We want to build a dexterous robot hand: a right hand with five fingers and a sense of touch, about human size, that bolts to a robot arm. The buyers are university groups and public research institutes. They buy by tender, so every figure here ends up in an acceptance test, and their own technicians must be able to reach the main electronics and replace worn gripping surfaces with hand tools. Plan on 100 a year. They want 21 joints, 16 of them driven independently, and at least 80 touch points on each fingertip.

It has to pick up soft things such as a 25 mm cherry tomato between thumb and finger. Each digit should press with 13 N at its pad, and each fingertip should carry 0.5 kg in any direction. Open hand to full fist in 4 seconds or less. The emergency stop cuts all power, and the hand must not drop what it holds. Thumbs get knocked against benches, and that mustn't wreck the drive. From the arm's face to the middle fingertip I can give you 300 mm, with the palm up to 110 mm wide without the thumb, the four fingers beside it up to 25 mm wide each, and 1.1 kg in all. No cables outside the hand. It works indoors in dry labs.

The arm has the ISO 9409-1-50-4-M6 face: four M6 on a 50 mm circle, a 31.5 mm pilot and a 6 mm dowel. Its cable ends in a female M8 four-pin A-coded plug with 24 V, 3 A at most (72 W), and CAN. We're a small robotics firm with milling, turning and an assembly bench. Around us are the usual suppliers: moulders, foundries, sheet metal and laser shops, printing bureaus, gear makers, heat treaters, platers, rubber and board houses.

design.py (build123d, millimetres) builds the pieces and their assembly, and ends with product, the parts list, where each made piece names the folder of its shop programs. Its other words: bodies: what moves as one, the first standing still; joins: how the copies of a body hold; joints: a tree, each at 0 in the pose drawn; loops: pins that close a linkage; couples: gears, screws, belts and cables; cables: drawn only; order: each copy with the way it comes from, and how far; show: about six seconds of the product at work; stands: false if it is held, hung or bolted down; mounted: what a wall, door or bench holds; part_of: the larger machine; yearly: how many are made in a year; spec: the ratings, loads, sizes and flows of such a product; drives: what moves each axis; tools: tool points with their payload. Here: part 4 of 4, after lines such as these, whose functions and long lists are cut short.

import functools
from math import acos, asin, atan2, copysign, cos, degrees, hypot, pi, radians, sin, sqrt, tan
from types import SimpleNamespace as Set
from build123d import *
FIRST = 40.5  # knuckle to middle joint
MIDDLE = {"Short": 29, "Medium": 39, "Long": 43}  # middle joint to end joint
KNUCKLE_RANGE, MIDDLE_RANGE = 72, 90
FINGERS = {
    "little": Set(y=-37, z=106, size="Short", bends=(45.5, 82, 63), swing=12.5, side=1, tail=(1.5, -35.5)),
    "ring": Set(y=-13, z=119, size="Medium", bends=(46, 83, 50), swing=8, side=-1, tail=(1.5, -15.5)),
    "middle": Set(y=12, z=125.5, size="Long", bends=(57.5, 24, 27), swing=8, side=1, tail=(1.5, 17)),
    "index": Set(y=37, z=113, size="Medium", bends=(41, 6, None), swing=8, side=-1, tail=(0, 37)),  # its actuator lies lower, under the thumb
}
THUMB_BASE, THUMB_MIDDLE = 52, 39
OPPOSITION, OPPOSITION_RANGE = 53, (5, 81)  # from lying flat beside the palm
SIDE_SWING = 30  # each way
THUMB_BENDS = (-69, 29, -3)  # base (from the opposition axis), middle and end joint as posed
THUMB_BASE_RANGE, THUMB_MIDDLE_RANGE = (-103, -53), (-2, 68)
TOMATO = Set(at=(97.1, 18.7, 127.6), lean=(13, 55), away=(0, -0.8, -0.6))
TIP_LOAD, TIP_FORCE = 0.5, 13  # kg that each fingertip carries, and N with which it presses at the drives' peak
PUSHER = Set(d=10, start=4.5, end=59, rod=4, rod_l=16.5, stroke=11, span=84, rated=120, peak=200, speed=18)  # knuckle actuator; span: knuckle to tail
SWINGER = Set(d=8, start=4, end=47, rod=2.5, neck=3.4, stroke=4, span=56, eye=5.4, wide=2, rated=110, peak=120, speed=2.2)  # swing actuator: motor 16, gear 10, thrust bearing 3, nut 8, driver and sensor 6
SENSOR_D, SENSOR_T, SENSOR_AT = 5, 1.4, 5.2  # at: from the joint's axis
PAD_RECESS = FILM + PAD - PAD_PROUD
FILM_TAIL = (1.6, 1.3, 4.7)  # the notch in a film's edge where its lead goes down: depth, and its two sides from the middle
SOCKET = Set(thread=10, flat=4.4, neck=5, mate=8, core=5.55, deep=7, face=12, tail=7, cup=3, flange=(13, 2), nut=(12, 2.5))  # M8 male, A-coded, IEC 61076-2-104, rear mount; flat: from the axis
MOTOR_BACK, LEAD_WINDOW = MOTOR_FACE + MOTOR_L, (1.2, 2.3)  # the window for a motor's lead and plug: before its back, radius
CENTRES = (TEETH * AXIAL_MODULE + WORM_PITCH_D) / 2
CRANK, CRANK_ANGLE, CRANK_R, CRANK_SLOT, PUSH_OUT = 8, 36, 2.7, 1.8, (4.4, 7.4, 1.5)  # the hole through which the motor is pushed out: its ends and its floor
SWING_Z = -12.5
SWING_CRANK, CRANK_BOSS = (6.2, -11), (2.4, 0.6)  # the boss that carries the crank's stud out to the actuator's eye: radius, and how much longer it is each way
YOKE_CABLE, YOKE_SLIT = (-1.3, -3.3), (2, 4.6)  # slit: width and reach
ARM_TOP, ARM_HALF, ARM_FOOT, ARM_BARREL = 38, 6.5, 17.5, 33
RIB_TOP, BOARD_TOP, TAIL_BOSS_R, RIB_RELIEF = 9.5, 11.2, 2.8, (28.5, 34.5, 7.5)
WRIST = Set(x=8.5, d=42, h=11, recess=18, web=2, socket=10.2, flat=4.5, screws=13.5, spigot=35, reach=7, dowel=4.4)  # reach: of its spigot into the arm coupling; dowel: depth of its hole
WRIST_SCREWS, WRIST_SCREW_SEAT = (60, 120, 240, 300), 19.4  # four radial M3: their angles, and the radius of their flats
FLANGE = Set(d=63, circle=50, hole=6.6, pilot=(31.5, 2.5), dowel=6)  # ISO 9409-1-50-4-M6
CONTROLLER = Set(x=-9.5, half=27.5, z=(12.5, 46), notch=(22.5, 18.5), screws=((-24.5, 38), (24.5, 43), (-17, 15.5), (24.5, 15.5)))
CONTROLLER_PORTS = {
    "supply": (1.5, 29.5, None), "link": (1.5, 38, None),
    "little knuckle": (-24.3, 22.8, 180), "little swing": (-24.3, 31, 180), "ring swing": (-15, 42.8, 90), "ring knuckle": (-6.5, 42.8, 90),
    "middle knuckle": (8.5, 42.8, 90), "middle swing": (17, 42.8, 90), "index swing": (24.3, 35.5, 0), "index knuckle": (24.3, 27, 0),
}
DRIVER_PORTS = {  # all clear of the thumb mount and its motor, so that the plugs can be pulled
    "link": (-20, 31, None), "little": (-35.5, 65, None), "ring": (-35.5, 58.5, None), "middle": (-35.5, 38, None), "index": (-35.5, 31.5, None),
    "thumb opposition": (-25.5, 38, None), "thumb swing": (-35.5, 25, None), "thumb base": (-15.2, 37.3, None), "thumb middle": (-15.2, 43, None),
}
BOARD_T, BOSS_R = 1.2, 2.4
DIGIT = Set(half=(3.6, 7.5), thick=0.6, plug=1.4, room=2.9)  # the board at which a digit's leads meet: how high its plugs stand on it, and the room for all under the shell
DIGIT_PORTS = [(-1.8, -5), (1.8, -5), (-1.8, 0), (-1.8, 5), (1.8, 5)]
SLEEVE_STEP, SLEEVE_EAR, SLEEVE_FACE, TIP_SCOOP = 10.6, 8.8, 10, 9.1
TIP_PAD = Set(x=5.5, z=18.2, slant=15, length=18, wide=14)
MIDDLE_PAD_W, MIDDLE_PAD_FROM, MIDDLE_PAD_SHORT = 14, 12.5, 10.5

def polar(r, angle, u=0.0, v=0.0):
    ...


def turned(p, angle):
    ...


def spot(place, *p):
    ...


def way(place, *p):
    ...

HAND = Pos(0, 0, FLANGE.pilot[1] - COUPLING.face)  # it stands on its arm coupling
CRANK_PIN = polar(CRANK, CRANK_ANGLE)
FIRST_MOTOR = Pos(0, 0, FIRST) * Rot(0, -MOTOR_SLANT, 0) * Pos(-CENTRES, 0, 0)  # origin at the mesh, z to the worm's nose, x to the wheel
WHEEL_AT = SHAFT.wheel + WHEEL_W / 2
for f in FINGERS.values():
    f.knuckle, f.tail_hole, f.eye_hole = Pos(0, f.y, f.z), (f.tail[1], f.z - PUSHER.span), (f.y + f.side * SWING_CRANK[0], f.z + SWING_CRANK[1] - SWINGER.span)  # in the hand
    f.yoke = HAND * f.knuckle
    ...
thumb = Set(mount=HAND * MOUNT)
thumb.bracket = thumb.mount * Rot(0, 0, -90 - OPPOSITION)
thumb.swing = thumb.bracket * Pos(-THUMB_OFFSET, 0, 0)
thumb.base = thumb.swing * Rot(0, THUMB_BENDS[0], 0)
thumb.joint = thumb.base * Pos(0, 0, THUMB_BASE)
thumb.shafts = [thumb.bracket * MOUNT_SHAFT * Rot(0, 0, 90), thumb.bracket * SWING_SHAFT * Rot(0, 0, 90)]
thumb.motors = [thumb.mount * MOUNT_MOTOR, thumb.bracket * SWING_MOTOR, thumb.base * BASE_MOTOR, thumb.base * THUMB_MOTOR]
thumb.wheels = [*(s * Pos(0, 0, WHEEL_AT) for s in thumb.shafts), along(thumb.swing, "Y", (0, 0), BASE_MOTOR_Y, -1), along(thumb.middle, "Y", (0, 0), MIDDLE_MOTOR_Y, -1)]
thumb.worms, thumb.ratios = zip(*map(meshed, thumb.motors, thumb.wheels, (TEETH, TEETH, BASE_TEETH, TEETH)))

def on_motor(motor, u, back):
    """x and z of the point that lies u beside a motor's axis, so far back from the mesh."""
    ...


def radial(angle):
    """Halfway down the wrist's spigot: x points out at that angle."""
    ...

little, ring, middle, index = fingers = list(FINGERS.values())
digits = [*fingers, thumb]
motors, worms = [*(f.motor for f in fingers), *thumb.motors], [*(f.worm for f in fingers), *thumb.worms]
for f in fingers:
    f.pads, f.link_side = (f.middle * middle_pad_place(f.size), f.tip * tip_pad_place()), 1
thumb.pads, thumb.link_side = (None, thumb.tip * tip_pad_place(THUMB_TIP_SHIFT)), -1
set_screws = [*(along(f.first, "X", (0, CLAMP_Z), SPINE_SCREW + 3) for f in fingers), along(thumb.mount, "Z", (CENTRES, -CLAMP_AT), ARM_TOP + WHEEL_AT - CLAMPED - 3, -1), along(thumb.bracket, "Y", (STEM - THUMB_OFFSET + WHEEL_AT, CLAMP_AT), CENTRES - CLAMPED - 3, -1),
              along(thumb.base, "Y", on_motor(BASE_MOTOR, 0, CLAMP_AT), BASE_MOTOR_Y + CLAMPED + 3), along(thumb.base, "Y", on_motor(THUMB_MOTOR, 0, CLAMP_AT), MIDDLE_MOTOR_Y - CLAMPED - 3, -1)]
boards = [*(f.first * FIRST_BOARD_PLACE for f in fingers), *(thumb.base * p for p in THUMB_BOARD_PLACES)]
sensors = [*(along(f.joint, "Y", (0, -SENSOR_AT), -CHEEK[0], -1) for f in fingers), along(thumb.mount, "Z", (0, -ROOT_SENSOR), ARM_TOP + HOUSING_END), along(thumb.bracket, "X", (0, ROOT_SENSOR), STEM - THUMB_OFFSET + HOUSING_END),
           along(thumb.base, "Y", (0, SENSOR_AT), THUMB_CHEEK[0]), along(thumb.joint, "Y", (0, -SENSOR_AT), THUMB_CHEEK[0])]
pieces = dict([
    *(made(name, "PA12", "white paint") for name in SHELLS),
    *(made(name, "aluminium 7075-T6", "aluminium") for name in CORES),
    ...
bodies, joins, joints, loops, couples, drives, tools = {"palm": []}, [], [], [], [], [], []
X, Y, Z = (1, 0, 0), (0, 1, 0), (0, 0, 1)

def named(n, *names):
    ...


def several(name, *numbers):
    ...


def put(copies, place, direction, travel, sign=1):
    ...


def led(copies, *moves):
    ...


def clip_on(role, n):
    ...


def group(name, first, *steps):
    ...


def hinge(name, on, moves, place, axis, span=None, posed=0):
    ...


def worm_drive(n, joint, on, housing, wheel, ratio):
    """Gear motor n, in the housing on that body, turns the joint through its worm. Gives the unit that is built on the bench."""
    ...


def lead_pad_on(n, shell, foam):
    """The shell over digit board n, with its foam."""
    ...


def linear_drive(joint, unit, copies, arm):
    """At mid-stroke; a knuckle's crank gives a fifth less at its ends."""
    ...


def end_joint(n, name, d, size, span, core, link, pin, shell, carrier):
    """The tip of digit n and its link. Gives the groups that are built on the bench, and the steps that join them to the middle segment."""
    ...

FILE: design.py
def finger(n, name, f):
    """Gives the steps that build the finger on the bench, with its yoke and its knuckle actuator, and lay it on the frame."""
    yoke, cover = named((n + 1) // 2, *(f"{part} {'right' if f.side > 0 else 'left'}" for part in ("Yoke", "Knuckle cover")))
    core, wheel, wheel_bush, magnet, rod_end, ball, pull_rod, digit_board, foam = named(n, "First core", "Worm wheel", "Wheel bush", "Magnet", "Rod end", "Rod end ball", "Pull rod", "Digit board", "Lead pad")
    knuckle_pin, middle_pin, crank_pin, drive_pin, left, right = named(n, "Knuckle pin", "Middle pin", "Crank pin", "Drive pin", "First shell left", "First shell right")
    blade, sleeve, film, rubber, link = named(1 + (f is index), *(f"{f.size} {part}" for part in ("core", "sleeve", "film", "pad", "link")))
    pusher, swinger, pair = named(n, "Knuckle actuator", "Knuckle actuator rod"), named(n, "Swing actuator", "Swing actuator rod"), (2 * n - 1, 2 * n)
    hub_bushes = several("Hub bush", *pair)
    bodies[f"{name} yoke"] = [yoke, knuckle_pin, cover, *named(n, "Cover screw", "Crank stud", "Crank clip", "Yoke grommet", "Frame trunnion", "Bridge trunnion")]
    bodies[f"{name} first"] = [core, left, right, f"Shell screw-{n}", crank_pin, ball, middle_pin, digit_board, foam, *hub_bushes]
    bodies[f"{name} middle"] = [blade, sleeve, film, rubber, wheel, drive_pin, magnet, f"Sleeve screw-{n}", wheel_bush]
    bodies[f"{name} pusher"], bodies[f"{name} pull rod"] = pusher[:1], [pusher[1], pull_rod, rod_end, f"Lock nut-{n}"]
    bodies[f"{name} swinger"], bodies[f"{name} swing rod"] = swinger[:1], swinger[1:]
    for housing, hub_bush in zip(("Frame", "Bridge"), hub_bushes):
        joins.extend([[f"{housing} trunnion-{n}", yoke, "press"], [f"{housing} bush-{n}", f"{housing}-1", "press"], [hub_bush, core, "press"]])
    joins.extend([[f"Crank stud-{n}", yoke, "press"], [f"Eye stud-{n}", "Frame-1", "press"], [f"Tail stud-{n}", "Frame-1", "press"], [wheel_bush, blade, "press"], [wheel_bush, wheel, "press"], [digit_board, core, "glue"]])
    joins.extend([[knuckle_pin, yoke, "press"], [f"Yoke grommet-{n}", yoke, "snap"], [middle_pin, core, "press"], [crank_pin, core, "press"], [drive_pin, blade, "press"], [drive_pin, wheel, "press"], [magnet, blade, "glue"], [film, sleeve, "glue"], [rubber, film, "glue"]])
    hinge(f"{name} swing", "palm", f"{name} yoke", f.yoke * Pos(0, 0, SWING_Z), X, (-f.swing, f.swing))
    hinge(f"{name} knuckle", f"{name} yoke", f"{name} first", f.first, Y, (0, KNUCKLE_RANGE), f.bends[0])
    hinge(f"{name} middle joint", f"{name} first", f"{name} middle", f.joint, Y, (0, MIDDLE_RANGE), f.bend)
    hinge(f"{name} swinger", "palm", f"{name} swinger", f.swinger, X, (-1, 1))
    reach = [hypot(u - f.tail[0], f.y - f.tail[1], v + PUSHER.span) for u, v in (turned(CRANK_PIN, -bend) for bend in (KNUCKLE_RANGE, 0, f.bends[0]))]
    joints.extend([
        {"name": f"{name} swing stroke", "type": "slide", "on": f"{name} swinger", "moves": f"{name} swing rod", "at": spot(f.swinger, 0, 0, SWINGER.end), "axis": Z, "range": [-SWINGER.stroke / 2, SWINGER.stroke / 2]},
        {"name": f"{name} pusher", "type": "ball", "on": "palm", "moves": f"{name} pusher", "at": f.tail_at, "axis": way(f.pusher, *Z), "range": [-4, 4]},
        {"name": f"{name} stroke", "type": "slide", "on": f"{name} pusher", "moves": f"{name} pull rod", "at": spot(f.pusher, 0, 0, PUSHER.end), "axis": way(f.pusher, *Z), "range": [round(reach[0] - reach[2] - 0.5, 2), round(reach[1] - reach[2] + 0.5, 2)]}])
    loops.extend([{"between": [f"{name} swing rod", f"{name} yoke"], "at": spot(f.swing_eye, 0, 0, 0), "axis": X}, {"between": [f"{name} pull rod", f"{name} first"], "type": "ball", "at": f.crank}])
    linear_drive(f"{name} swing", SWINGER, swinger, SWING_CRANK[0])
    linear_drive(f"{name} knuckle", PUSHER, pusher, CRANK)
    unit = worm_drive(n, f"{name} middle joint", f"{name} first", core, wheel, -f.ratio)
    tip, fit_tip = end_joint(n, name, f, f.size, (0, MIDDLE_RANGE), blade, link, f"End pin-{n}", f"Fingertip-{n}", (f"{name} first", core))
    padded = group(f"{name} sleeve", sleeve, put(film, f.middle, X, 3), put(rubber, f.middle, X, 3))
    outer = group(f"{name} outer", blade, put(f"Bush-{n}", f.middle, Y, 7), put(f"@{name} sleeve", f.middle, Z, 48), put(f"Sleeve screw-{n}", f.middle, X, 12), *fit_tip,
                  put(wheel, f.middle, Z, 14, -1), put(wheel_bush, f.middle, Y, 11, -1), put(drive_pin, f.middle, Y, 9, -1), put(magnet, f.middle, Y, 3, -1))
    whole = group(name, core, put(hub_bushes[0], f.first, Y, 8, -1), put(hub_bushes[1], f.first, Y, 8), put(f"@drive {n}", f.motor, Z, 45), put(f"Cage pin-{n}", f.first, Y, 13), put(f"Set screw-{n}", f.first, X, 8),
                  put(f"Angle sensor-{n}", f.first, Y, 4, -1), put(digit_board, f.first, Y, 4, -1),
                  put([rod_end, ball], f.first, X, 15), put(crank_pin, f.first, Y, 10), put(pull_rod, f.rod_end, Z, 6, -1), put(f"Lock nut-{n}", f.rod_end, Z, 8, -1), put(f"@{name} outer", f.motor, X, 25), put(f"Link pin-{pair[0]}", f.first, Y, 5), put(middle_pin, f.first, Y, 25),
                  put(f"@lined shell {n}", f.first, Y, 14, -1), put(right, f.first, Y, 14), put(f"Shell screw-{n}", f.first, Y, 17),  # the five leads are plugged in before the shells close
                  put(f"@yoke {n}", HAND, Z, 45, -1), put(knuckle_pin, HAND, Y, 24, 1 if f.y > 0 else -1), put([*pusher, f"Tail ball-{n}"], f.pusher, Z, 8, -1))  # the actuator is spun onto the pull rod while its tail is free
    knuckle = group(f"yoke {n}", yoke, put(f"Yoke grommet-{n}", HAND, Z, 10, -1), put(named(n, "Frame trunnion", "Crank stud"), HAND, X, 7, -1), put(f"Bridge trunnion-{n}", HAND, X, 5), put(cover, HAND, Z, 26), put(f"Cover screw-{n}", HAND, X, 14, -1))
    return [unit, *tip, padded, outer, knuckle, lead_pad_on(n, left, foam), whole, put(f"@{name}", HAND, X, 30), clip_on("Tail", n)]


def root_shaft(n, joint, housing, on, hub, moves, open_side):
    """Thumb shaft n, its bushes, its clutch and its drive. Gives the bench units, and the steps that fit out the housing, pin the shaft into its hub and secure it."""
    k, place, springs = n + 4, thumb.shafts[n - 1], several("Root spring", 2 * n - 1, 2 * n)
    shaft, wheel, nut, cross, front, tail, magnet = named(n, "Thumb shaft", "Root wheel", "Clutch nut", "Cross pin", "Shaft bush", "Tail bush", "Root magnet")
    bodies[on] += [front, tail]
    bodies[moves] += [shaft, wheel, nut, cross, magnet, *springs]
    joins.extend([[front, housing, "press"], [tail, housing, "press"], [wheel, shaft, "press"], [cross, shaft, "press"], [cross, hub, "press"], [nut, shaft, "glue"], [magnet, nut, "glue"]])
    units = [worm_drive(k, joint, on, housing, wheel, thumb.ratios[n - 1]), group(f"clutch {n}", wheel, *(put(spring, place, Z, 3) for spring in springs))]
    return units, [put(front, place, Z, 7, -1), put(tail, place, Z, 6), put(f"@drive {k}", motors[k - 1], Z, 44, -1), put(f"Cage pin-{k}", place, Z, 12), put(f"Set screw-{k}", set_screws[k - 1], Z, 12), put(f"@clutch {n}", *open_side)], \
        [put(shaft, place, Z, 9), put(cross, place, Y, 20, (-1) ** n)], [put(nut, place, Z, 9), put(f"Angle sensor-{k}", place, Z, 4), put(magnet, place, Z, 3)]


def thumb_steps():
    """Gives the steps that build and fit the thumb's root, and those for the thumb itself."""
    core, blade, frame, bracket, base_pin, middle_pin = named(1, "Thumb base core", "Thumb middle core", "Swing frame", "Thumb bracket", "Thumb base pin", "Thumb middle pin")
    base_shells, middle_shells = (named(1, f"Thumb {part} shell left", f"Thumb {part} shell right") for part in ("base", "middle"))
    hub, base_wheel, base_bush, wheel_bush = named(1, "Base hub", "Base wheel", "Base bush", "Thumb wheel bush")
    digit_boards, foams = several("Digit board", 5, 6), several("Thumb lead pad", 1, 2)
    bodies["thumb bracket"] = [bracket, "Bracket lid-1", "Bracket grommet-1", *several("Lid screw", 1, 2, 3)]
    bodies["thumb frame"] = [frame, hub, base_wheel, base_bush, "Base spring-1", "Base nut-1", "Magnet-6", "Stop screw-1"]
    bodies["thumb base"] = [core, base_pin, middle_pin, *base_shells, *digit_boards, *foams, *several("Thumb base screw", 1, 2)]
    bodies["thumb middle"] = [blade, *middle_shells, "Thumb middle screw-1", wheel_bush, *named(5, "Worm wheel", "Drive pin", "Shell screw", "Magnet")]
    joins.extend([[hub, frame, "press"], [base_wheel, hub, "press"], [base_bush, hub, "press"], [wheel_bush, blade, "press"], [wheel_bush, "Worm wheel-5", "press"], *([c, core, "glue"] for c in digit_boards)])
    joins.extend([["Bracket grommet-1", bracket, "snap"], [base_pin, core, "press"], [middle_pin, core, "press"], ["Drive pin-5", blade, "press"], ["Drive pin-5", "Worm wheel-5", "press"], ["Magnet-6", frame, "glue"], ["Magnet-5", blade, "glue"]])
    hinge("thumb opposition", "palm", "thumb bracket", thumb.shafts[0], Z, [-v for v in reversed(OPPOSITION_RANGE)], -OPPOSITION)
    hinge("thumb swing", "thumb bracket", "thumb frame", thumb.shafts[1], Z, (-SIDE_SWING, SIDE_SWING))
    hinge("thumb base joint", "thumb frame", "thumb base", thumb.base, Y, THUMB_BASE_RANGE, THUMB_BENDS[0])
    hinge("thumb middle joint", "thumb base", "thumb middle", thumb.joint, Y, THUMB_MIDDLE_RANGE, thumb.bend)
    units_5, in_mount, on_bracket, secure_5 = root_shaft(1, "thumb opposition", "Thumb mount-1", "palm", bracket, "thumb bracket", (thumb.mount, X, 15, -1))
    units_6, in_bracket, on_frame, secure_6 = root_shaft(2, "thumb swing", bracket, "thumb bracket", frame, "thumb frame", (thumb.bracket, Y, 14, -1))
    unit_7 = worm_drive(7, "thumb base joint", "thumb base", core, "Base wheel-1", thumb.ratios[2])
    unit_8 = worm_drive(8, "thumb middle joint", "thumb base", core, "Worm wheel-5", -thumb.ratios[3])
    tip, fit_tip = end_joint(5, "thumb", thumb, "Thumb", THUMB_MIDDLE_RANGE, blade, "Thumb link-1", "Thumb end pin-1", "Thumb tip-1", ("thumb base", core))
    root = [*units_5, *units_6,
            group("swing frame", frame, put(hub, thumb.swing, Y, 12, -1), put(base_bush, thumb.swing, Y, 19), *(put(c, thumb.swing, Y, 7, -1) for c in (base_wheel, "Base spring-1", "Base nut-1")), put("Magnet-6", thumb.swing, Y, 3), put("Stop screw-1", thumb.swing, Y, 7), *on_frame),
            group("bracket", bracket, put("Bracket grommet-1", thumb.bracket, Y, 3, -1), *in_bracket, put("@swing frame", thumb.bracket, X, 30, -1), *secure_6, *on_bracket, put("Bracket lid-1", thumb.bracket, Y, 8), put(several("Lid screw", 1, 2, 3), thumb.bracket, Y, 8)),
            group("thumb root", "Thumb mount-1", *in_mount, put("@bracket", thumb.mount, Z, 18, -1), *secure_5),
            put("@thumb root", HAND, X, 25), put(several("Mount screw", 1, 2), HAND, X, 22, -1)]
    outer = group("thumb outer", blade, put("Bush-5", thumb.middle, Y, 10), put(middle_shells[0], thumb.middle, Y, 14, -1), put(middle_shells[1], thumb.middle, Y, 14),
                  put("Thumb middle screw-1", thumb.middle, Y, 13), put("Shell screw-5", thumb.middle, Y, 18, -1), *fit_tip,
                  put("Worm wheel-5", thumb.middle, Z, 14, -1), put(wheel_bush, thumb.middle, Y, 14), put("Drive pin-5", thumb.middle, Y, 9), put("Magnet-5", thumb.middle, Y, 3))
    whole = group("thumb", core, *(step for k in (7, 8) for step in (put(f"@drive {k}", motors[k - 1], Z, 45), put(f"Cage pin-{k}", thumb.base, Y, 13, (-1) ** k), put(f"Set screw-{k}", set_screws[k - 1], Z, 13), put(f"Angle sensor-{k}", sensors[k - 1], Z, 4))),
                  put(digit_boards, thumb.base, X, 4),
                  put("@thumb outer", thumb.motors[3], X, 30), put("Link pin-9", thumb.base, Y, 7, -1), put(middle_pin, thumb.base, Y, 28),
                  put("@lined shell 5", thumb.base, Y, 16, -1), put("@lined shell 6", thumb.base, Y, 16), put("Thumb base screw-1", thumb.base, Y, 9, -1), put("Thumb base screw-2", thumb.base, Y, 9))
    return root, [unit_7, unit_8, *tip, outer, *map(lead_pad_on, (5, 6), base_shells, foams), whole, put("@thumb", thumb.motors[2], X, 40, -1), put(base_pin, thumb.base, Y, 28, -1)]


finger_steps = {name: finger(n, name, f) for n, (name, f) in enumerate(FINGERS.items(), 1)}
thumb_root, thumb_rest = thumb_steps()
bodies["tomato"] = named(1, "Tomato", "Tomato stalk")
joints.append({"name": "tomato", "type": "slide", "on": "palm", "moves": "tomato", "at": spot(HAND, *TOMATO.at), "axis": TOMATO.away, "range": [0, 60], "loose": True})
joins += [*([c, "Frame-1", "press"] for c in (*several("Bridge dowel", 1, 2), *several("Foot dowel", 1, 2))), ["Lead grommet-1", "Frame-1", "snap"], ["Heat pad-1", "Frame-1", "glue"], ["Wrist dowel-1", "Wrist adapter-1", "press"],
          *([c, "Socket insert-1", "press"] for c in named(1, "Socket shell", "Socket contacts")),
          *([c, "Palm shell-1", "press"] for c in several("Insert", 1, 2, 3))]  # the inserts are knurled and melted in
EACH = range(1, len(fingers) + 1)
order = [
    {"put": ["Frame-1"]},
    put([*several("Frame bush", *EACH), *several("Tail stud", *EACH)], HAND, X, 22), put([*several("Bridge dowel", 1, 2), "Mount dowel-1"], HAND, X, 7), put(several("Eye stud", *EACH), HAND, X, 7, -1), put(several("Foot dowel", 1, 2), HAND, Z, 6, -1),
    group("wrist", "Wrist adapter-1", put(named(1, "Socket shell", "Socket insert", "Socket contacts"), HAND, Z, 19), put("Socket nut-1", HAND, Z, 10, -1), put("Wrist dowel-1", HAND, X, 8)),
    put("@wrist", HAND, Z, 12, -1), put(several("Foot screw", 1, 2, 3), HAND, Z, 25, -1),
    *(step for steps in finger_steps.values() for step in steps), put("Lead grommet-1", HAND, X, 6, -1),
    group("bridge", "Bridge-1", put(several("Bridge bush", *EACH), HAND, X, 5, -1)), led("@bridge", (7, 0, 0), (0, 0, -60), (30, 0, 0)), put(several("Bridge screw", 1, 2), HAND, X, 10),
    put("Heat pad-1", HAND, X, 4, -1), put("Controller board-1", HAND, X, 8, -1), put(several("Board screw", 1, 2, 3, 4), HAND, X, 8, -1), put("Driver board-1", HAND, X, 8), put(several("Board screw", 5, 6, 7), HAND, X, 8),
    *thumb_root, *thumb_rest,
    # the supply, the link and every digit's harness are laid and plugged in while the palm is still open
    group("palm shell", "Palm shell-1", put(several("Insert", 1, 2, 3), HAND, X, 20, -1)),
    led("@palm shell", (-3, -20, -2), (36, -33, -75)) | {"turn": {"at": spot(HAND, 14, -52, 107), "axis": [0, *polar(1, 232)], "angle": 19}},  # it is slid in under the fingers and tipped down round the thumb
    put(several("Palm screw", 1, 2, 3), HAND, X, 30, -1),
    *(step for n in EACH for step in (put(named(n, "Swing actuator", "Swing actuator rod"), HAND, X, 10, -1), clip_on("Crank", n), clip_on("Eye", n))),
    put("Back shell-1", HAND, X, 35, -1), put(several("Back screw", 1, 2, 3, 4), HAND, X, 16, -1),
    put("Arm coupling-1", HAND, Z, 10, -1), *(put(f"Wrist screw-{k}", radial(angle), X, 8) for k, angle in enumerate(WRIST_SCREWS, 1)),
    put(bodies["tomato"], HAND, TOMATO.away, 60),
]


# ================================================================ cables
# Supply: 24 V within 5 %, 3 A at most, and CAN come from the host to the pins of the wrist socket. The host's emergency stop cuts the 24 V, and so all drives. None has a brake: lead screws and worms hold without power.
# Rails on the controller board: 24 V behind a 3.15 A fuse, a shunt and a suppressor diode; 12 V, 5 A for the gear motors and 12 V, 5 A for the actuators, each from a synchronous converter; 3.3 V, 0.15 A for the logic. The driver board has a 3.3 V regulator of its own.
# At 12 V all sixteen drives take 3.4 A at their rated loads and 5.6 A if all start at once; the ten that close a grasp take 4.3 A at their peaks. The controller reads the shunt, and slows the drives when the supply nears 3 A (5.4 A at 12 V).
# Knuckle actuators (0.42 A, 0.7 A at peak) and swing actuators (0.18 A, 0.2 A) have their drivers and position sensors inside: one four-core lead each brings 12 V and RS-485 from the controller.
# Gear motors (0.125 A, 0.255 A) hang on the driver board's eight bridges, which limit at 0.255 A, and at 0.18 A for the thumb's opposition. It reads each current and the bridges' fault line, holds each motor under its gear's top speed, and switches a blocked motor off, as its worm holds the grip.
# A five-core link brings that board a serial line and 12 V, on two cores and pins for each pole: 2.1 A with all eight at their peaks.
# Each six-core harness has two cores for a motor, and 3.3 V and an I2C branch of its own for one angle sensor and at most one middle and one tip film, whose three addresses differ.
# In the fingers and the thumb it ends on a digit board, where harness, motor, sensor and films each have a plug under a foam pad; nothing is soldered in place. The five sockets are wired alike, so that any plug works in any of them, and one that is turned round does no harm.
# The two motors of the thumb's root are sold with their sensors on one harness, which divides at the motor's back.
# The fingers' four branches are switched onto one 400 kHz bus and the thumb's onto another: angles are read 500 times a second, films 30 times.
SUPPLY_D, LINK_D, HARNESS_D, ACTUATOR_LEAD_D, SENSOR_LEAD_D = 3.3, 3, 1.4, 1.3, 0.6  # six and five cores of 1.1 for the XH plugs; six and four of 0.42 in an FEP jacket for the SH plugs; two or four fine ones for a board-to-board plug of 4.2 x 2 x 1
SH_PLUG, XH_PLUG = 6.3, 9.8  # over the board, mated
MIDDLE_COIL, OUTER_COIL, THUMB_COIL, END_COIL = Set(start=190, wrap=390, length=38), Set(start=190, wrap=390, length=42.5), Set(start=285, wrap=485, length=46), Set(start=200, wrap=385, length=23)


def cable(d, *legs):
    """Each leg: a body, its place, and points there."""
    points = [(body, Vector(*spot(place, *p))) for body, place, *spots in legs for p in spots]
    runs = [(q - p) / (q - p).length ** 2 for (_, p), (_, q) in zip(points, points[1:])]
    return {"d": d, "finish": "black rubber", "through": [[body, list(p), list((a + b).normalized())] for (body, p), a, b in zip(points, runs[:1] + runs, runs + runs[-1:])]}


def fixed(*spots):
    return "palm", HAND, *spots


def service_coil(coil, on, moves, joint, bend, ys):
    """A loose turn round a hinge, like a clock spring: it keeps its length, and only closes by about 1 mm in radius as the joint bends."""
    wrap, steps = coil.wrap + bend, 9
    turn = [(polar(coil.length / radians(wrap) + SENSOR_LEAD_D * (k / steps - 0.5), coil.start - wrap * k / steps), ys[0] + (ys[1] - ys[0]) * k / steps) for k in range(steps + 1)]
    spots = [(x, y, z) for (x, z), y in turn]
    return (on, joint, *spots[:5]), (moves, joint, *spots[5:])


def controller_plug(name):
    """The last two points of a lead to the controller."""
    y, z, facing = CONTROLLER_PORTS[name]
    if facing is None:
        return [(CONTROLLER.x + XH_PLUG + rise, y, z) for rise in (1, 0)]
    return [(CONTROLLER.x - BOARD_T - 1.5, *polar(r, facing, y, z)) for r in (4, 2.6)]


def driver_plug(name, high=SH_PLUG):
    """The first two points of a lead from the driver board."""
    y, z, _ = DRIVER_PORTS[name]
    return [(BOARD_TOP + BOARD_T + high + rise, y, z) for rise in (0, 1)]


def digit_plug(port, across, up):
    """Where a lead leaves its plug on a digit board: so far from the plug's middle."""
    u, v = DIGIT_PORTS[port]
    return u + across, v + up, DIGIT.thick + DIGIT.plug / 2 + 0.1


def tip_lead(name, d, length, side):
    """From the end joint to the tip's film."""
    coil, edge = service_coil(END_COIL, f"{name} middle", f"{name} tip", d.middle * Pos(0, 0, length), d.end_bend, (side * 5.1, side * 4.4)), TIP_PAD.length / 2 - FILM_TAIL[0] / 2
    return *coil, (f"{name} tip", d.tip, (-1.2, side * 4.4, 4.2), (1.6, side * 4.35, 7), (3.3, side * 4.3, 8.6)), (f"{name} tip", d.pads[1], (edge, side * 4.2, -1.8), (edge - 0.3, side * 4.2, -0.1))


# The harnesses slide in their grommets: a knuckle draws 6.5 mm through its yoke and the thumb 12 mm through its bracket, out of the high arch that each makes over its plug.
PALM_WAYS = {
    "supply": [(10.4, 0.3, 15.5), (10.6, 1, 23.2), (5, 1.5, 28.8)],
    "link": [(29.3, -18.7, 30.5), (34.9, -10.5, 28.4), (30, -0.8, 26.8), (21.3, 1.1, 28), (13.6, -1, 31.9), (3.6, 1.3, 37.8)],
    "little": [(23.4, -34.2, 65.8), (25.3, -30.3, 71.1), (19.3, -33.9, 78.5), (13.3, -40, 77.5), (6.8, -42.3, 77.4), (-1.3, -40.3, 83)],
    "ring": [(23.8, -34.6, 58.8), (27.4, -28.5, 61.6), (25.1, -21.5, 65.9), (16.4, -18.8, 68.2), (13.7, -19.4, 72.4), (9.7, -20.4, 78), (3.1, -20.2, 84.2), (-1.2, -16.3, 92.5)],
    "middle": [(23.9, -36.6, 39.9), (24.4, -37.6, 47.8), (22.4, -35.8, 51.8), (22.1, -29.6, 60.4), (21.4, -21.4, 67.2), (16.5, -15.5, 72.4), (12.4, -9.7, 77.2), (11.4, -4, 79.8), (10.4, 4.2, 83.1), (4.8, 7.7, 88), (-1.2, 8.8, 96.3)],
    "index": [(24.4, -36.3, 33.4), (25.2, -38.9, 42), (23.6, -38.5, 49.8), (24.4, -31.4, 56.8), (24.4, -22.7, 62.4), (20.1, -16.6, 67.7), (13.4, -12.5, 73.2), (10.5, -4.7, 77.7), (10.9, 4.2, 79.5), (11.8, 13.8, 78.3), (10.1, 21.7, 76.3), (5.4, 27.8, 76.1), (-1.2, 33.5, 82.3)],
    "thumb opposition": [(25, -26.5, 36.2), (27.2, -31, 35.8), (26.6, -34.6, 39.4), (25.8, -35.2, 43.4)],
    "thumb swing": [(24.4, -34.7, 25.6), (31.2, -27.7, 30.3), (32.4, -13.6, 34)],
    "thumb base": [(22.8, -14.8, 37.2), (27, -9.8, 35.8), (22.7, -4, 34.8), (10.7, -5.6, 41.7), (4.3, 1.9, 50)],
    "thumb middle": [(23.4, -14.9, 41.5), (25.2, -11.9, 38.1), (22, -6.8, 36.4), (9.3, -6.4, 45.2), (4.7, -0.2, 51.3)],
}
KNUCKLE_LEADS = {  # where each leaves its actuator, and its way
    "little": [(-3.2, -35.8, 29), (-8, -36, 29), (-11.5, -34.8, 26.8), (-12.3, -31.8, 23.6)], "ring": [(2, -10.3, 43), (1, -6.5, 45), (-2.4, -4.4, 49.6), (-7.5, -4.8, 52.1), (-11.1, -5.9, 50.3)],
    "middle": [(2, 11.7, 48), (0.5, 7.5, 48.8), (-3.5, 6, 51), (-8, 6.8, 52.3), (-11.4, 8, 50.5)], "index": [(-4.3, 36.8, 37), (-8, 36.5, 36.5), (-11.6, 35.8, 33), (-12.3, 33, 28.6)],
}
SWING_LEADS = {
    "little": [(-10.5, -33.8, 43), (-11, -35.2, 39.5), (-12, -35.2, 34.8), (-12.2, -32.2, 31.6)], "ring": [(-10.5, -16.2, 56), (-11.6, -15.1, 52.5), (-12.2, -15, 49.5)],
    "middle": [(-10.5, 15.2, 62.5), (-11.5, 14, 58), (-12.2, 15.8, 51.5)], "index": [(-10.5, 33.8, 50), (-11, 35.2, 46), (-12, 35.3, 40.5), (-12.2, 32.5, 36.3)],
}

cables = [
    cable(SUPPLY_D, fixed((WRIST.x, 0, WRIST.web + SOCKET.tail + SOCKET.cup), *PALM_WAYS["supply"], *controller_plug("supply"))),
    cable(LINK_D, fixed(*driver_plug("link", XH_PLUG), *PALM_WAYS["link"], *controller_plug("link"))),
]
for (name, f), place in zip(FINGERS.items(), boards):
    yoke, first, second = (f"{name} {part}" for part in ("yoke", "first", "middle"))
    length, leads, film = MIDDLE[f.size], on_motor(FIRST_MOTOR, -3.2, MOTOR_BACK + 0.3), (SLEEVE_FACE - PAD_RECESS - 0.1, -4.35, MIDDLE_PAD_FROM + 1.1)
    cables += [
        cable(ACTUATOR_LEAD_D, (f"{name} pusher", HAND, KNUCKLE_LEADS[name][0]), fixed(*KNUCKLE_LEADS[name][1:], *controller_plug(f"{name} knuckle"))),
        cable(ACTUATOR_LEAD_D, (f"{name} swinger", HAND, SWING_LEADS[name][0]), fixed(*SWING_LEADS[name][1:], *controller_plug(f"{name} swing"))),
        cable(HARNESS_D, fixed(*driver_plug(name), *PALM_WAYS[name]), (yoke, f.yoke, *((*YOKE_CABLE, z) for z in (-16.5, -14.5, -10, -8)), (-2.7, -3.3, -5), (-5, -3.4, -2.4)),
              (first, f.first, (-5.4, -3.7, 0.8), (-5.1, -4.1, 3.4), (-4.5, -5.3, 6.1)), (first, place, digit_plug(0, -0.6, -2.2))),
        cable(SENSOR_LEAD_D, (first, f.first, (leads[0], 0, leads[1]), (-4, -1.8, 2.05), (-4.05, -3.3, 2.55), (-3.85, -4.2, 4.3), (-3, -5.2, 6.1), (-0.9, -5.7, 7.3)), (first, place, digit_plug(1, -0.3, -2.2))),
        cable(SENSOR_LEAD_D, (first, f.first, (0, -7, FIRST - SENSOR_AT), (0, -7.35, 33), (0, -7.35, 30), (0, -7.28, 26), (0.05, -7.27, 24.4), (0.2, -7, 23.3)), (first, place, digit_plug(4, -0.3, 1.6))),
        cable(SENSOR_LEAD_D, (first, place, digit_plug(3, -0.6, 2)), (first, f.first, (-4.3, -5.8, 24.3), (-4.75, -5.6, 27), (-4.75, -5.4, 33), (-4.85, -5.2, 36.5)), *service_coil(MIDDLE_COIL, first, second, f.joint, f.bend, (-5.15, -4.35)),
              (second, f.middle, (-3.6, -4.35, 4.7), (-2.2, -4.55, 7.2), (-1.2, -4.6, 10.6), (0.2, -4.4, 12.8), (2.5, -4.35, 13.3), film)),
        cable(SENSOR_LEAD_D, (first, place, digit_plug(2, -1.3, 0.5)), (first, f.first, (-4.9, -5.8, 18), (-5.2, -5.7, 22), (-5.45, -5.4, 33), (-5.55, -5.2, 36.5)), *service_coil(OUTER_COIL, first, second, f.joint, f.bend, (-5.15, -4.35)),
              (second, f.middle, (-4.3, -4.35, 5), (-3, -4.6, 7.4), (-2.6, -4.9, 12), (-2.6, -4.9, length - 10)), *tip_lead(name, f, length, -1)),
    ]
ROOT, BRACKET, BASE, LEFT_BOARD, RIGHT_BOARD = ("palm", thumb.mount), ("thumb bracket", thumb.bracket), ("thumb base", thumb.base), ("thumb base", boards[4]), ("thumb base", boards[5])
cables += [
    cable(HARNESS_D, fixed(*driver_plug("thumb opposition"), *PALM_WAYS["thumb opposition"]), (*ROOT, (CENTRES, -MOTOR_BACK, ARM_TOP + WHEEL_AT))),
    cable(SENSOR_LEAD_D, (*ROOT, (6.5, -MOTOR_BACK, 47), (5.5, -38.5, 49), (3.8, -35.7, 51.8), (2.3, -20, 52.3), (0.6, -12, 52.1), (0, -8.9, 51.8))),
    cable(HARNESS_D, fixed(*driver_plug("thumb swing"), *PALM_WAYS["thumb swing"]), (*BRACKET, (7.3, 19.1, 32.5), (5.6, 15.2, 34.8), (4.6, 12, 35.5))),
    cable(SENSOR_LEAD_D, (*BRACKET, (8.1, 8.2, 35.6), (9.7, 7.3, 35.3), (10.8, 5.7, 33.4), (10.8, 3.5, 28), (10.8, 0.5, 15), (10.8, 0, 8.9))),
    cable(HARNESS_D, fixed(*driver_plug("thumb base"), *PALM_WAYS["thumb base"]), (*BRACKET, (-1.5, -11.7, 29.8), (-5.7, -9.8, 30), (-7.4, -6.7, 30.5), (-8.1, -3.1, 29.3), (-8.1, -1.1, 25.4), (-8.4, -3.6, 18.1), (-13.1, -4.5, 13.2)),
          (*BASE, (9.6, -4.6, 11.5), (8.1, -5.5, 16.5)), (*LEFT_BOARD, digit_plug(0, 0, -2.2))),
    cable(HARNESS_D, fixed(*driver_plug("thumb middle"), *PALM_WAYS["thumb middle"]), (*BRACKET, (-1.5, -11.8, 31.8), (-6, -10.6, 31.8), (-8.1, -6.5, 31.8), (-8.1, -1.5, 30.8), (-8.1, 1, 25.5), (-8.2, -1.2, 18.5), (-13, -2.4, 13.8)),
          (*BASE, (10.3, -2, 11.5), (8.5, -0.9, 15), (7.8, 0.9, 17.7)), (*RIGHT_BOARD, digit_plug(0, -0.4, -2.2))),
    cable(SENSOR_LEAD_D, (*BASE, (6.3, -5.3, 36.2), (7, -5.6, 35.3)), (*LEFT_BOARD, digit_plug(3, 0, 2.2))),
    cable(SENSOR_LEAD_D, (*BASE, (6.4, 3.5, 17), (7, 4.5, 17.7), (7.4, 5.5, 18.7)), (*RIGHT_BOARD, digit_plug(1, 0, -2.2))),
    cable(SENSOR_LEAD_D, (*BASE, (0, 10.2, SENSOR_AT), (0.1, 10.7, 7.5), (0.2, 10.72, 10), (0.3, 10.7, 18.5), (1.1, 10.3, 20.8), (3.5, 9.6, 21.5), (6.2, 9.2, 21.1), (6.85, 8.42, 20.15), (6.72, 7.75, 19), (6.65, 6.3, 18.7), (6.65, 3.5, 18.8), (6.65, 0.3, 18.9), (7.1, -1.5, 19.1)), (*LEFT_BOARD, digit_plug(1, 0, -2.2))),
    cable(SENSOR_LEAD_D, (*BASE, (0, 10.2, THUMB_BASE - SENSOR_AT), (0.1, 10.7, 44.5), (0.2, 10.75, 42), (0.3, 10.75, 35.5), (1.1, 10.3, 33.2), (3.5, 9.6, 32.5), (6.2, 9.1, 32.4), (7.3, 8.2, 32.2)), (*RIGHT_BOARD, digit_plug(4, 1.3, 0))),
    cable(SENSOR_LEAD_D, (*RIGHT_BOARD, digit_plug(3, 0.4, 2.2)), (*BASE, (7, 4.4, 35.5), (6.9, 7, 36.3), (6.7, 8.1, 38.5), (5.4, 8.2, 44), (5, 8.25, 46.4), (3.5, 8.3, 47.2)), *service_coil(THUMB_COIL, "thumb base", "thumb middle", thumb.joint, thumb.bend, (8.35, 7.55)),
          ("thumb middle", thumb.middle, (-4.7, 6, 7), (-4.2, 4.9, 12), (-3.8, 4.8, 22), (-3.3, 4.9, THUMB_MIDDLE - 8)), *tip_lead("thumb", thumb, THUMB_MIDDLE, 1)),
]


def pose(knuckle, bends, spread, opposition, swing, base, thumb_bend):
    """bends: the middle joints of little and ring finger, and of middle finger and index."""
    move = {"thumb opposition": OPPOSITION - opposition, "thumb swing": swing, "thumb base joint": base - THUMB_BENDS[0], "thumb middle joint": thumb_bend - thumb.bend}
    for (name, f), share in zip(FINGERS.items(), (1, 0.35, -0.35, -1)):
        move |= {f"{name} swing": round(spread * share * f.swing, 1), f"{name} knuckle": knuckle - f.bends[0], f"{name} middle joint": bends[share < 0] - f.bend}
    return move


OPEN = pose(2, (37, 2), 1, 15, 0, -88, 5)
READY = dict.fromkeys(OPEN, 0) | {"middle knuckle": -8, "thumb base joint": -6}
SHOW = [(READY | {"tomato": 60}, 0.6), (OPEN, 1.9), (pose(20, (62, 27), 0, 38, -22, -92, 5), 1.2), (pose(64, (85, 52), 0, 30, 4, -92, 31), 1), (pose(25, (82, 27), 0, 56, 0, -88, 15), 1.3),
        (READY, 0.9), ({"tomato": 0}, 0.5), (dict.fromkeys(OPEN, 0), 0.4)]
product = {
    "name": "Five-finger tactile robot hand",
    "yearly": 100,
    "pieces": pieces, "bodies": bodies, "joins": joins, "joints": joints, "loops": loops, "couples": couples, "drives": drives, "tools": tools, "cables": cables, "order": order,
    "show": [{"move": move, "seconds": seconds} for move, seconds in SHOW],
    "stands": False, "mounted": ["Arm coupling-1"], "part_of": "robot arm",
    "spec": {"grams": 800, "volts": 24, "watts": 72, "mates": [["Arm coupling-1", f"PCD {FLANGE.circle}"], ["Socket shell-1", f"M{SOCKET.mate}x1"]],
             "loads": [{"on": tool["on"], "newtons": TIP_FORCE, "way": way(d.pads[1], 0, 0, -1), "at": tool["at"]} for tool, d in zip(tools, digits) if d is middle or d is thumb]},
}
